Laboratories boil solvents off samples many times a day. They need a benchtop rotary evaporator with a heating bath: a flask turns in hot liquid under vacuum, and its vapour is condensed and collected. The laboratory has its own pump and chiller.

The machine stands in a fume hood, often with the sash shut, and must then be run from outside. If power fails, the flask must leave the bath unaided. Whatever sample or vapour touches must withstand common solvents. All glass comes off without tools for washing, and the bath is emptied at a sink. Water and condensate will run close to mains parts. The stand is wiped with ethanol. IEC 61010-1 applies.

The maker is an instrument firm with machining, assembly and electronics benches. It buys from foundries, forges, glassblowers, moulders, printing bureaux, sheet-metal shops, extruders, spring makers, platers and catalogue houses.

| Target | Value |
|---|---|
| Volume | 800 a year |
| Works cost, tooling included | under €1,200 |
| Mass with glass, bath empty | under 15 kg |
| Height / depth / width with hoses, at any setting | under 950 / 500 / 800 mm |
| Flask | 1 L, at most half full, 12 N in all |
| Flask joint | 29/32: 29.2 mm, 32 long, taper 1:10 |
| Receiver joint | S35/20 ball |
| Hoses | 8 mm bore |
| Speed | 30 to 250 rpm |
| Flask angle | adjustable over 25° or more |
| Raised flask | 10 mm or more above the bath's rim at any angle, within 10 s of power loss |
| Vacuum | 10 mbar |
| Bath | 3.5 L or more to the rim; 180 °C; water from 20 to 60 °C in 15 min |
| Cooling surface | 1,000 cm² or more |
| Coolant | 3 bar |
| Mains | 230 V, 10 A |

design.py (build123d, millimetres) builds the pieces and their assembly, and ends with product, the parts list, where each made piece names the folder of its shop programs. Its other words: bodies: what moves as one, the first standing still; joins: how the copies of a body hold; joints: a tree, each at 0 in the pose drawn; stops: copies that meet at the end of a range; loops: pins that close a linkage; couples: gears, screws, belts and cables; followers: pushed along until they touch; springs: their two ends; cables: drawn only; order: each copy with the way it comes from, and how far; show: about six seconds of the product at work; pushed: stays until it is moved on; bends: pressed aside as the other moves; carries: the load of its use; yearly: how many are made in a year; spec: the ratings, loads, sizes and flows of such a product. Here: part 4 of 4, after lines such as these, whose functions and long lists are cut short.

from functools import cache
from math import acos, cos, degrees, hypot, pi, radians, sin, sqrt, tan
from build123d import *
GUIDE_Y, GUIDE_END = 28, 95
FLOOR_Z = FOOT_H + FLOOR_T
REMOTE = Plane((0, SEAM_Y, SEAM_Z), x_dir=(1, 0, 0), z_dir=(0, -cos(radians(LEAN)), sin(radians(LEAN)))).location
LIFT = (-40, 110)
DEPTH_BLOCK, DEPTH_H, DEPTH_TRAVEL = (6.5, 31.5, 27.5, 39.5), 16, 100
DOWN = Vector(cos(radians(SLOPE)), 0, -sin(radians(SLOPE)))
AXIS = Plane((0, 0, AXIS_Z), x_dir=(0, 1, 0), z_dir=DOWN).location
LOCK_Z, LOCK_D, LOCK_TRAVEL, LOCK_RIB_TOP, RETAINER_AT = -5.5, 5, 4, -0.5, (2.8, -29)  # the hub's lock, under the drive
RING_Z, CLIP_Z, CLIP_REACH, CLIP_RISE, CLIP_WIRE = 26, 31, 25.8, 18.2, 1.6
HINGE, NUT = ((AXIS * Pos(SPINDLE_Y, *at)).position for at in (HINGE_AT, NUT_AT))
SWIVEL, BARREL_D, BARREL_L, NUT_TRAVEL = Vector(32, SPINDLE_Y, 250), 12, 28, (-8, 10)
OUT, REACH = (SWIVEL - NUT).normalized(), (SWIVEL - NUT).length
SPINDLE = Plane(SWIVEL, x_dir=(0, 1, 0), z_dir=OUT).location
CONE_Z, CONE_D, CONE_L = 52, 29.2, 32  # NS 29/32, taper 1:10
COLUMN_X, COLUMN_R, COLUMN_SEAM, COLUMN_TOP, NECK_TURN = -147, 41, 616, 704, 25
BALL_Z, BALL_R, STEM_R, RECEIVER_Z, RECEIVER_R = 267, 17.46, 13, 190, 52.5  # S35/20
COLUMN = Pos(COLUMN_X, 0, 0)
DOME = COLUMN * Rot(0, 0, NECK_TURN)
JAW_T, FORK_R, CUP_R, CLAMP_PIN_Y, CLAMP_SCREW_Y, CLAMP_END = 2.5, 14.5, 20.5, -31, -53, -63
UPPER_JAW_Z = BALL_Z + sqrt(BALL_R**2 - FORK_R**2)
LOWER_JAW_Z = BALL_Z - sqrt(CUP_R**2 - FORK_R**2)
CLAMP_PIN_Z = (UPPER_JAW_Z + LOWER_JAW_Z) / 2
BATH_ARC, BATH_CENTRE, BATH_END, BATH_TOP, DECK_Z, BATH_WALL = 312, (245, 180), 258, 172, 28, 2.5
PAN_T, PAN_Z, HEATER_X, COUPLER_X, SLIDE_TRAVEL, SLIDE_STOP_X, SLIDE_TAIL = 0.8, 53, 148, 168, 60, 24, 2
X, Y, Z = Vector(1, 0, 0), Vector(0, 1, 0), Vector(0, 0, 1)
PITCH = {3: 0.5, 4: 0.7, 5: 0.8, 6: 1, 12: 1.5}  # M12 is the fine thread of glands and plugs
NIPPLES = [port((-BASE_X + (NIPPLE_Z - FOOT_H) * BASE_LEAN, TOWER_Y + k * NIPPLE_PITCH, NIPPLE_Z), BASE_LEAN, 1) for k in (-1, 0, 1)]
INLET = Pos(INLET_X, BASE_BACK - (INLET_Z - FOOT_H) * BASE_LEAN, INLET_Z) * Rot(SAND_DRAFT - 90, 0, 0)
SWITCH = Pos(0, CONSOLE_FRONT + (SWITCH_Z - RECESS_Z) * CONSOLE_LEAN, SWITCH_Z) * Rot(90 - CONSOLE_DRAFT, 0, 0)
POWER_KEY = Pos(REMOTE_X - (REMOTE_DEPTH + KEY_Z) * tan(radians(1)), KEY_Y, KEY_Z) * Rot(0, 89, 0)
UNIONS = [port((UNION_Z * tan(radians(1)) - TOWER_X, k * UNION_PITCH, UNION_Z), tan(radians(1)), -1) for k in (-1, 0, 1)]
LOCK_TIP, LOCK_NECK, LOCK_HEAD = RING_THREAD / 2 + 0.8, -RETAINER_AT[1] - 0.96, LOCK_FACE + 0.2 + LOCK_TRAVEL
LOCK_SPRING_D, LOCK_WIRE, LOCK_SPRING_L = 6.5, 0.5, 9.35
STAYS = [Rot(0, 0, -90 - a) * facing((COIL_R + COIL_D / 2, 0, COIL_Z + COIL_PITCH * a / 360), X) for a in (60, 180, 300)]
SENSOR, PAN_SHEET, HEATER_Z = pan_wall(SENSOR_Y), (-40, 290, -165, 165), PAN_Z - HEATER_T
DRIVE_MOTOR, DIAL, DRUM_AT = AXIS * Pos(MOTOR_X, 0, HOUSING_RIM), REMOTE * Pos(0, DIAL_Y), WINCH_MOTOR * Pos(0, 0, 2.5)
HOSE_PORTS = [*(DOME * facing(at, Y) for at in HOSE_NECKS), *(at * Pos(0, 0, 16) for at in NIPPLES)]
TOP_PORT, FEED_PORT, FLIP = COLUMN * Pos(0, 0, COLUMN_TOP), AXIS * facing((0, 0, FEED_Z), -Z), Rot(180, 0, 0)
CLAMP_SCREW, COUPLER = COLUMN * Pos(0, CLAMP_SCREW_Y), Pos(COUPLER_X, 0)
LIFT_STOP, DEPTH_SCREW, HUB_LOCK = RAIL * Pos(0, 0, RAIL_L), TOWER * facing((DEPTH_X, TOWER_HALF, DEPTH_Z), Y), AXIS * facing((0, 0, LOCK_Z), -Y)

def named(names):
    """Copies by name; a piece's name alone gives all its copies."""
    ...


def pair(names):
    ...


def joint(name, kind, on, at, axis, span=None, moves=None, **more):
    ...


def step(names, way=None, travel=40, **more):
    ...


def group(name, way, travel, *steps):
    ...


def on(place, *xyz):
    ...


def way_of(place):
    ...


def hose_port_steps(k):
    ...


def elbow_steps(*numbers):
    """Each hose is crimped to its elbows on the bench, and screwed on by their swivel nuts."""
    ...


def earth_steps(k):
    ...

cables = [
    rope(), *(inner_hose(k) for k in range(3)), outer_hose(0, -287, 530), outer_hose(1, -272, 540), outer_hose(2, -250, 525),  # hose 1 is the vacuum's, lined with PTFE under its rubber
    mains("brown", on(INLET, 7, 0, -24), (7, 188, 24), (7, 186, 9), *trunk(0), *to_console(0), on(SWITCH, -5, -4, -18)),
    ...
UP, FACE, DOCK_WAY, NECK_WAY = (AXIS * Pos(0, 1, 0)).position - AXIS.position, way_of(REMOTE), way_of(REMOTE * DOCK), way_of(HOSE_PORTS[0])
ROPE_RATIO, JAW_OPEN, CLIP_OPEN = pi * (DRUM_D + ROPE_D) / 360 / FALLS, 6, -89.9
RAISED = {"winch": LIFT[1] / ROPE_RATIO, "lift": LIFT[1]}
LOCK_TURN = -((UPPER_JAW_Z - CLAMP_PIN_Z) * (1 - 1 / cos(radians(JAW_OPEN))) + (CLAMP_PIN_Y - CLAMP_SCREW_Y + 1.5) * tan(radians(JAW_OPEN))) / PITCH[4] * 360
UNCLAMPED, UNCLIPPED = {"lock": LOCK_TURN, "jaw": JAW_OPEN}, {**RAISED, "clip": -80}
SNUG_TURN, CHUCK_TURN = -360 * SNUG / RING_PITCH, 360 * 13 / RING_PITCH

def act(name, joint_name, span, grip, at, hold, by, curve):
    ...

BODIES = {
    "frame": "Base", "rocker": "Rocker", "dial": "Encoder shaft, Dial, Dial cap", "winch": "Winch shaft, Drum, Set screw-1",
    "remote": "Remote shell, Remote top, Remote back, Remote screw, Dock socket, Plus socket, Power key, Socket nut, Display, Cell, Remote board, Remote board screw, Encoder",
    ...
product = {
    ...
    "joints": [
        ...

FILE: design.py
        joint("clip", "hinge", "ring", on(AXIS, 0, 0, CLIP_Z), Y, [CLIP_OPEN, 0], holds_by=pair("Flask clip, Evaporating flask"), after=RAISED),
        joint("flask", "slide", "rotor", on(AXIS, 0, 0, CONE_Z), DOWN, [0, CONE_L + 2], comes_out=True, holds_by=pair("Flask clip, Evaporating flask"), after=UNCLIPPED),
        joint("vent", "screw", "head", FEED_PORT.position, -DOWN, [0, 1980], pitch=2.5, comes_out=True),
        joint("top", "screw", "head", TOP_PORT.position, Z, [0, 1800], pitch=3.5, comes_out=True),
        joint("condenser nut", "screw", "head", AXIS.position, -DOWN, [0, 1290], pitch=2, comes_out=True),  # the condenser then comes off with it
        joint("lock", "screw", "clamp", CLAMP_SCREW.position, Z, [-13140, 0], pitch=PITCH[4], comes_out=True),
        joint("jaw", "hinge", "clamp", (COLUMN_X, CLAMP_PIN_Y, CLAMP_PIN_Z), X, [0, JAW_OPEN], after={"lock": LOCK_TURN}),
        joint("clamp", "slide", "head", (COLUMN_X, 0, BALL_Z), -Y, [0, 40], comes_out=True, holds_by=pair("Upper jaw, Condenser body"), after=UNCLAMPED),
        joint("receiver", "slide", "head", (COLUMN_X, 0, BALL_Z), -Z, [0, 25], comes_out=True, holds_by=pair("Lower jaw, Receiver"), after={**UNCLAMPED, "clamp": 40}),
        joint("slide", "slide", "frame", (GUIDE_END, 0, FLOOR_Z), X, [0, SLIDE_TRAVEL], after=RAISED),
        joint("bath", "slide", "slide", (COUPLER_X, 0, DECK_Z), Z, [0, 45], comes_out=True, holds_by="hand", after=RAISED)],  # it stands by its weight, and is lifted off by hand
    "stops": [{"joint": name, "at": at, "between": pair(names)} for name, at, names in (
        ("lift", LIFT[0], "Carriage, Tower cover"), ("lift", LIFT[1], "Slide block-2, Buffer-1"), ("nut", NUT_TRAVEL[0], "Tilt nut, Stop nut"), ("nut", NUT_TRAVEL[1], "Tilt nut, Spindle"),
        ("depth", 0, "Depth screw, Tower cover"), ("depth", DEPTH_TRAVEL, "Depth screw, Tower cover"), ("hub lock", 0, "Lock button, Retaining pin"), ("hub lock", LOCK_TRAVEL, "Lock button, Carrier"),
        ("chuck", CHUCK_TURN, "Screw ring, Vapour tube"), ("ring", SNUG_TURN, "Push-off ring, Screw ring"),
        ("slide", 0, "Bath slide, Floor plate"), ("slide", SLIDE_TRAVEL, "Bath slide, Floor plate"), ("jaw", JAW_OPEN, "Upper jaw, Clamp screw"), ("clip", CLIP_OPEN, "Flask clip, Screw ring"))],
    "loops": [{"between": ["nut", "head"], "at": NUT, "axis": Y}],
    "couples": [{"follows": "lift", "drive": "winch", "ratio": ROPE_RATIO, "cable": True},
                {"follows": "nut", "drive": "spindle", "ratio": -PITCH[6] / 360, "between": pair("Tilt nut, Spindle")},
                {"follows": "rotor", "drive": "motor", "between": pair("Hub pulley, Motor pulley"), "belt": "Belt-1"}],
    "followers": [{"joint": "flask", "between": pair("Evaporating flask, Push-off ring"), "pushed": True}],
    "bends": [pair("Seal, Vapour tube"), pair("Flask clip, Evaporating flask")],
    "springs": [{"copy": "Clamp spring-1", "from": ["clamp", on(CLAMP_SCREW, 0, 0, LOWER_JAW_Z + 2)], "to": ["jaw", on(CLAMP_SCREW, 0, 0, UPPER_JAW_Z)]},
                {"copy": "Lock spring-1", "from": ["head", on(HUB_LOCK, 0, 0, LOCK_HEAD - LOCK_SPRING_L)], "to": ["hub lock", on(HUB_LOCK, 0, 0, LOCK_HEAD)]}],
    "cables": cables,
    "order": [
        step("Base"), step("Base nipple, Vacuum nipple", way_of(NIPPLES[0])), step("Union nut-4, Union nut-5, Union nut-6", path=[-11 * way_of(NIPPLES[0]), -60 * Z]),
        *group("winch", -Z, 90, step("Winch plate"), step("Winch motor, Winch shaft", -X), step("Winch motor screw", -X, 65), step("Drum", X), step("Set screw-1", Y),
               group("lower block", X, 20, step("Pulley pin-1"), step("Pulley-2", -X), step("Pulley-1", -X)), step("Pulley nut-1", -X), step("Keeper pin-1, Keeper pin-2, Keeper pin-3", X)),
        step("Winch screw", Z),
        *group("tower", Z, 40, step("Tower duct"), step("Rail", X), step("Rail screw", X)), step("Tower bolt-1, Tower bolt-2, Tower bolt-3, Tower bolt-4", -Z, 80),
        *group("carriage", Z, 380, step("Carriage"), step("Slide block", -X), step("Block screw", X),
               group("upper block", X, 20, step("Pulley pin-2"), step("Pulley-4", -X), step("Pulley-3", -X)), step("Pulley nut-2", -X),
               step("Keeper pin-4, Keeper pin-5, Keeper pin-6", X), step("Gas spring, Gas spring rod", -X), step("Stud nut", X)),
        step("Rod nut", -Z, 70), *group("top stop", Z, 40, step("Lift stop"), step("Buffer", -Z), step("Home sensor", Z), step("Sensor nut", Z)), step("Stop screw", Z),
        *group("cover", X, 60, step("Tower cover"), step("Depth stop", -X), step("Depth washer", Y), step("Depth screw", Y)), step("Tower bolt-5, Tower bolt-6", -Z, 80),
        step("Mains inlet", way_of(INLET)), step("Inlet screw, Earth screw", way_of(INLET)), *earth_steps(2), step("Base grommet", Z),
        *group("cap", Z, 40, step("Tower cap"), step("Hose union, Vacuum union", way_of(UNIONS[0])), step("Union nut-1, Union nut-2, Union nut-3", -way_of(UNIONS[0]), 25), elbow_steps(1, 2, 3)),
        *elbow_steps(4, 5, 6),  # they come down the duct on their hoses, and are done up through the open well
        step("Cap screw", Z, 60), step("Hose clamp-1, Hose clamp-2, Hose clamp-3", way_of(UNIONS[0])),
        *group("arm", -Y, 60, step("Bracket"), step("Knob bezel", X), step("Swivel", Y, 70), step("Spindle", -OUT, 70), step("Tilt knob", OUT), step("Knob pin", -Y),
               group("carrier", -OUT, 40, step("Carrier"), step("Lock spring", -UP), step("Lock button", -UP), step("Retaining pin", DOWN), step("Tilt nut", Y)),
               step("Hinge pin", -Y, 80), step("Stop nut", -OUT, 12)),
        step("Arm screw", -X),
        *group("drive", -DOWN, 60, step("Hub"), step("Hub pulley", -DOWN, 60), step("Set screw-2", Y),
               group("motor", -DOWN, 60, step("Motor plate"), step("Drive motor, Drive shaft", -DOWN), step("Drive motor screw", DOWN), step("Motor pulley", DOWN), step("Set screw-3", Y)),
               step("Belt", in_place="wound"),  # slipped over both pulleys, then tensioned at the motor
               step("Inner ring-2, Outer ring-2", -DOWN), step("Bearing spacer", -DOWN), step("Inner ring-1, Outer ring-1", -DOWN),
               step("Circlip", -DOWN, 10), group("housing", -DOWN, 50, step("Drive housing"), step("Nose", -DOWN), step("Nose screw", DOWN, 50))),
        step("Grommet, Breather", -DOWN), step("Drive screw", -DOWN, 60),
        *group("console", Z, 30, step("Console"), step("Antenna", -Z, 90), step("Console insert", -Z, 110), step("Dock pin, Plus pin", DOCK_WAY), step("Pin washer", -DOCK_WAY, 10), step("Pin nut", -DOCK_WAY, 10), step("Tie rod", -Z, 120),
               step("Switch, Rocker", -Y)),
        step("Tie nut", -Z, 20),
        *group("slide", -Z, 50, step("Bath slide"), step("Plug ring", Z), step("Coupler plug", Z), step("Coupler screw-1, Coupler screw-2", -Z), step("Slide cover", -Z), step("Cover screw, Grip screw, Slide pad", -Z)),
        *group("floor", -Z, 50, step("Floor plate"), step("Standoff, Earth stud", -Z), earth_steps(1), step("Supply spacer, Cord clamp", Z), step("Power supply, Heater relay", Z),
               step("Supply screw, Relay screw, Clip screw", -Z), step("Relay nut, Clip nut", Z), step("Control board", Z), step("Board screw", Z)),
        step("Floor screw, Foot", -Z),
        *group("remote", DOCK_WAY, 20, step("Remote shell"), group("screen", FACE, 50, step("Remote top"), step("Display", -FACE, 50)),
               group("remote board", -FACE, 60, step("Remote board"), step("Encoder, Encoder shaft", FACE)), step("Remote board screw", -FACE),
               step("Dock socket, Plus socket", -DOCK_WAY), step("Socket nut", path=[22 * DOCK_WAY, -30 * FACE]), step("Power key", way_of(REMOTE * POWER_KEY)),
               group("back", -FACE, 40, step("Remote back"), step("Cell", FACE)), step("Remote screw", -FACE, 50), step("Dial", FACE), step("Dial cap", FACE)),
        step("Collet", DOWN), step("Screw ring", DOWN), *group("ring", DOWN, 30, step("Push-off ring"), step("Flask clip", UP)),
        step("Vapour tube", DOWN, 260), step("Seal ring, Backing ring", -DOWN, 120), step("Seal", -DOWN, 120),
        *group("condenser", -DOWN, 120, step("Condenser dome"), step("Coil", path=[-11 * NECK_WAY, -30 * Z]),
               [step(f"Coil stay-{k + 1}", way_of(DOME * at)) for k, at in enumerate(STAYS)], step("Condenser body", -Z, 260),
               step("Condenser nut", DOWN), step("Spring ring", DOWN)),
        step("Top liner", Z), step("Top pad", Z), step("Top cap", Z), step("Feed liner", -DOWN), step("Feed pad", -DOWN), step("Feed cap", -DOWN), *(s for k in range(1, 7) for s in hose_port_steps(k)),
        step("Hose clamp-4, Hose clamp-5, Hose clamp-6", NECK_WAY), step("Receiver", -Z),
        *group("clamp", -Y, 50, step("Lower jaw"), step("Clamp nut", Z), step("Clamp spring", Z), step("Upper jaw", Z), step("Clamp rivet", X), step("Clamp screw", -Z)),
        *group("bath", [24 * Z, 280 * X], None, step("Bath liner"), step("Heat plate, Liner post", -Z), step("Heater", -Z), step("Liner stud, Bath sensor", way_of(SENSOR)),
               step("Cut-out, Thermostat, Insulating disc", -Z), step("Heater screw", -Z), step("Heat shield", -Z), step("Insulating post", -Z), earth_steps(3),
               group("jacket", -Z, 160, step("Bath jacket"), step("Rim seal", Z)),
               group("bath foot", -Z, 40, step("Bath foot"), step("Coupler socket", Z), step("Coupler screw-3, Coupler screw-4, Bath pad", -Z)), step("Liner screw", -Z)),
        step("Evaporating flask", path=[(CONE_L + 2) * DOWN, 150 * UP], aside=dict.fromkeys(named(f"{BODIES['slide']}, {BODIES['bath']}"), SLIDE_TRAVEL * X))],
    "show": [{"light": True, "move": {"dial": 120}, "seconds": 0.5}, {"move": {"winch": LIFT[1] / ROPE_RATIO}, "seconds": 1.5}, {"move": {"winch": -30 / ROPE_RATIO}, "seconds": 1.5},
             {"move": {"motor": 3240}, "seconds": 3, "steady": True}],
    "carries": [{"on": ["Evaporating flask-1"], "newtons": 15}, {"on": ["Receiver-1"], "newtons": 5}, {"on": ["Bath liner-1"], "newtons": 40}],
    "spec": {
        "size": [None, 447, 709], "volts": 230, "watts": 1560, "rpm": 250, "bar": 3, "hot": {"Heater-1": 230}, "range_c": [-15, 180], "meets": ["water", "ethanol", "solvents"],
        "wetted": named("Evaporating flask, Vapour tube, Condenser body, Condenser dome, Coil, Coil stay, Receiver, Seal, Top liner, Feed liner, "
                        "Vacuum washer, Vacuum barb, Vacuum union, Vacuum elbow, Vacuum nipple"),
        "mates": [["Vapour tube-1", "NS 29/32 cone"], ["Evaporating flask-1", "NS 29/32 socket"], ["Condenser dome-1", "GL25 neck"], ["Top cap-1", "GL25 cap"],
                  ["Condenser body-1", "GL14 neck"], ["Feed cap-1", "GL14 cap"]],
        "loads": [{"in": "Coil-1", "bar": 3}],
        "work": [{"drive": "winch", "by": "motor", "out": "lift", "travel": LIFT[1] - LIFT[0], "newtons": 155, "rated": 800}],  # what the motor gives in microsteps, at 1.5 A peak
        "flows": [{"of": "water", "bar": 3, "in": on(HOSE_PORTS[0], 0, 0, 24), "out": on(HOSE_PORTS[2], 0, 0, 24), "bore": 4.5},
                  {"of": "air", "in": on(AXIS, 0, 0, CONE_Z + CONE_L - 4), "out": on(HOSE_PORTS[1], 0, 0, 24), "bore": 4.5}],

        "acts": [
            act("key press", "rocker", (0, 16), "Rocker-1", on(SWITCH, 0, -6, 5), "Console-1", ["the switch's own spring"], [[0, 1], [8, 4], [16, 0.5]]),
            act("slide the bath", "slide", (0, SLIDE_TRAVEL), "Bath jacket-1", (BATH_END - 2, 0, 90), "Base-1", ["nylon glides on the bench, bath empty"], [[0, 7], [2, 5.5], [SLIDE_TRAVEL, 5.5]]),
            act("ground joint", "flask", (CONE_L, 0), "Evaporating flask-1", on(AXIS, 0, 0, 78), "Screw ring-1", [pair("Evaporating flask, Vapour tube"), "grease"], [[CONE_L, 1.5], [1, 2], [0, 20]]),
            act("close the flask clip", "clip", (CLIP_OPEN, 0), "Flask clip-1", on(AXIS, 0, CLIP_RISE, CLIP_Z + CLIP_REACH), "Push-off ring-1", [pair("Flask clip, Evaporating flask")],
                [[CLIP_OPEN, 0.2], [-5, 0.2], [-3, 7], [0, 0.5]]),
            act("set the angle", "spindle", (0, 1800), "Tilt knob-1", on(SPINDLE, 12, 0, 36), "Bracket-1", [pair("Spindle, Tilt nut")], [[0, 80], [1800, 80]]),
            act("lift", "remote", (0, 20), "Remote shell-1", on(REMOTE, 0, 70, -20), "Console-1", [], [[0, 3], [20, 3]]),
            act("knob detent", "dial", (0, 360), "Dial-1", on(DIAL, 11, 0, 8), "Remote shell-1", ["the encoder's own detent"], [[0, 10], [360, 10]]),
            act("screw cap", "vent", (1870, 0), "Feed cap-1", on(FEED_PORT, 9.7, 0, -4), "Condenser body-1", [pair("Feed liner, Condenser body")], [[1870, 10], [30, 15], [0, 400]]),
            act("push the flask off", "ring", (0, 720), "Push-off ring-1", on(AXIS, 0, -23.5, 42), "Screw ring-1", ["a stuck ground joint"], [[0, 150], [20, 20], [360, 20], [380, 300], [420, 20], [720, 20]]),
            act("unlock the receiver's clamp", "lock", (0, LOCK_TURN), "Clamp screw-1", on(CLAMP_SCREW, 8, 0, UPPER_JAW_Z - 32), "Receiver-1", [pair("Clamp screw, Upper jaw")], [[0, 60], [-40, 5], [LOCK_TURN, 5]]),
            act("spring clamp", "jaw", (0, JAW_OPEN), "Upper jaw-1", on(COLUMN, 0, CLAMP_END + 4, UPPER_JAW_Z + JAW_T), "Lower jaw-1", ["Clamp spring-1"], [[0, 6], [JAW_OPEN, 7.5]]),
            act("lift", "receiver", (25, 0), "Receiver-1", (COLUMN_X, 0, RECEIVER_Z), "Condenser body-1", [], [[25, 1.6], [0, 1.6]])]}}
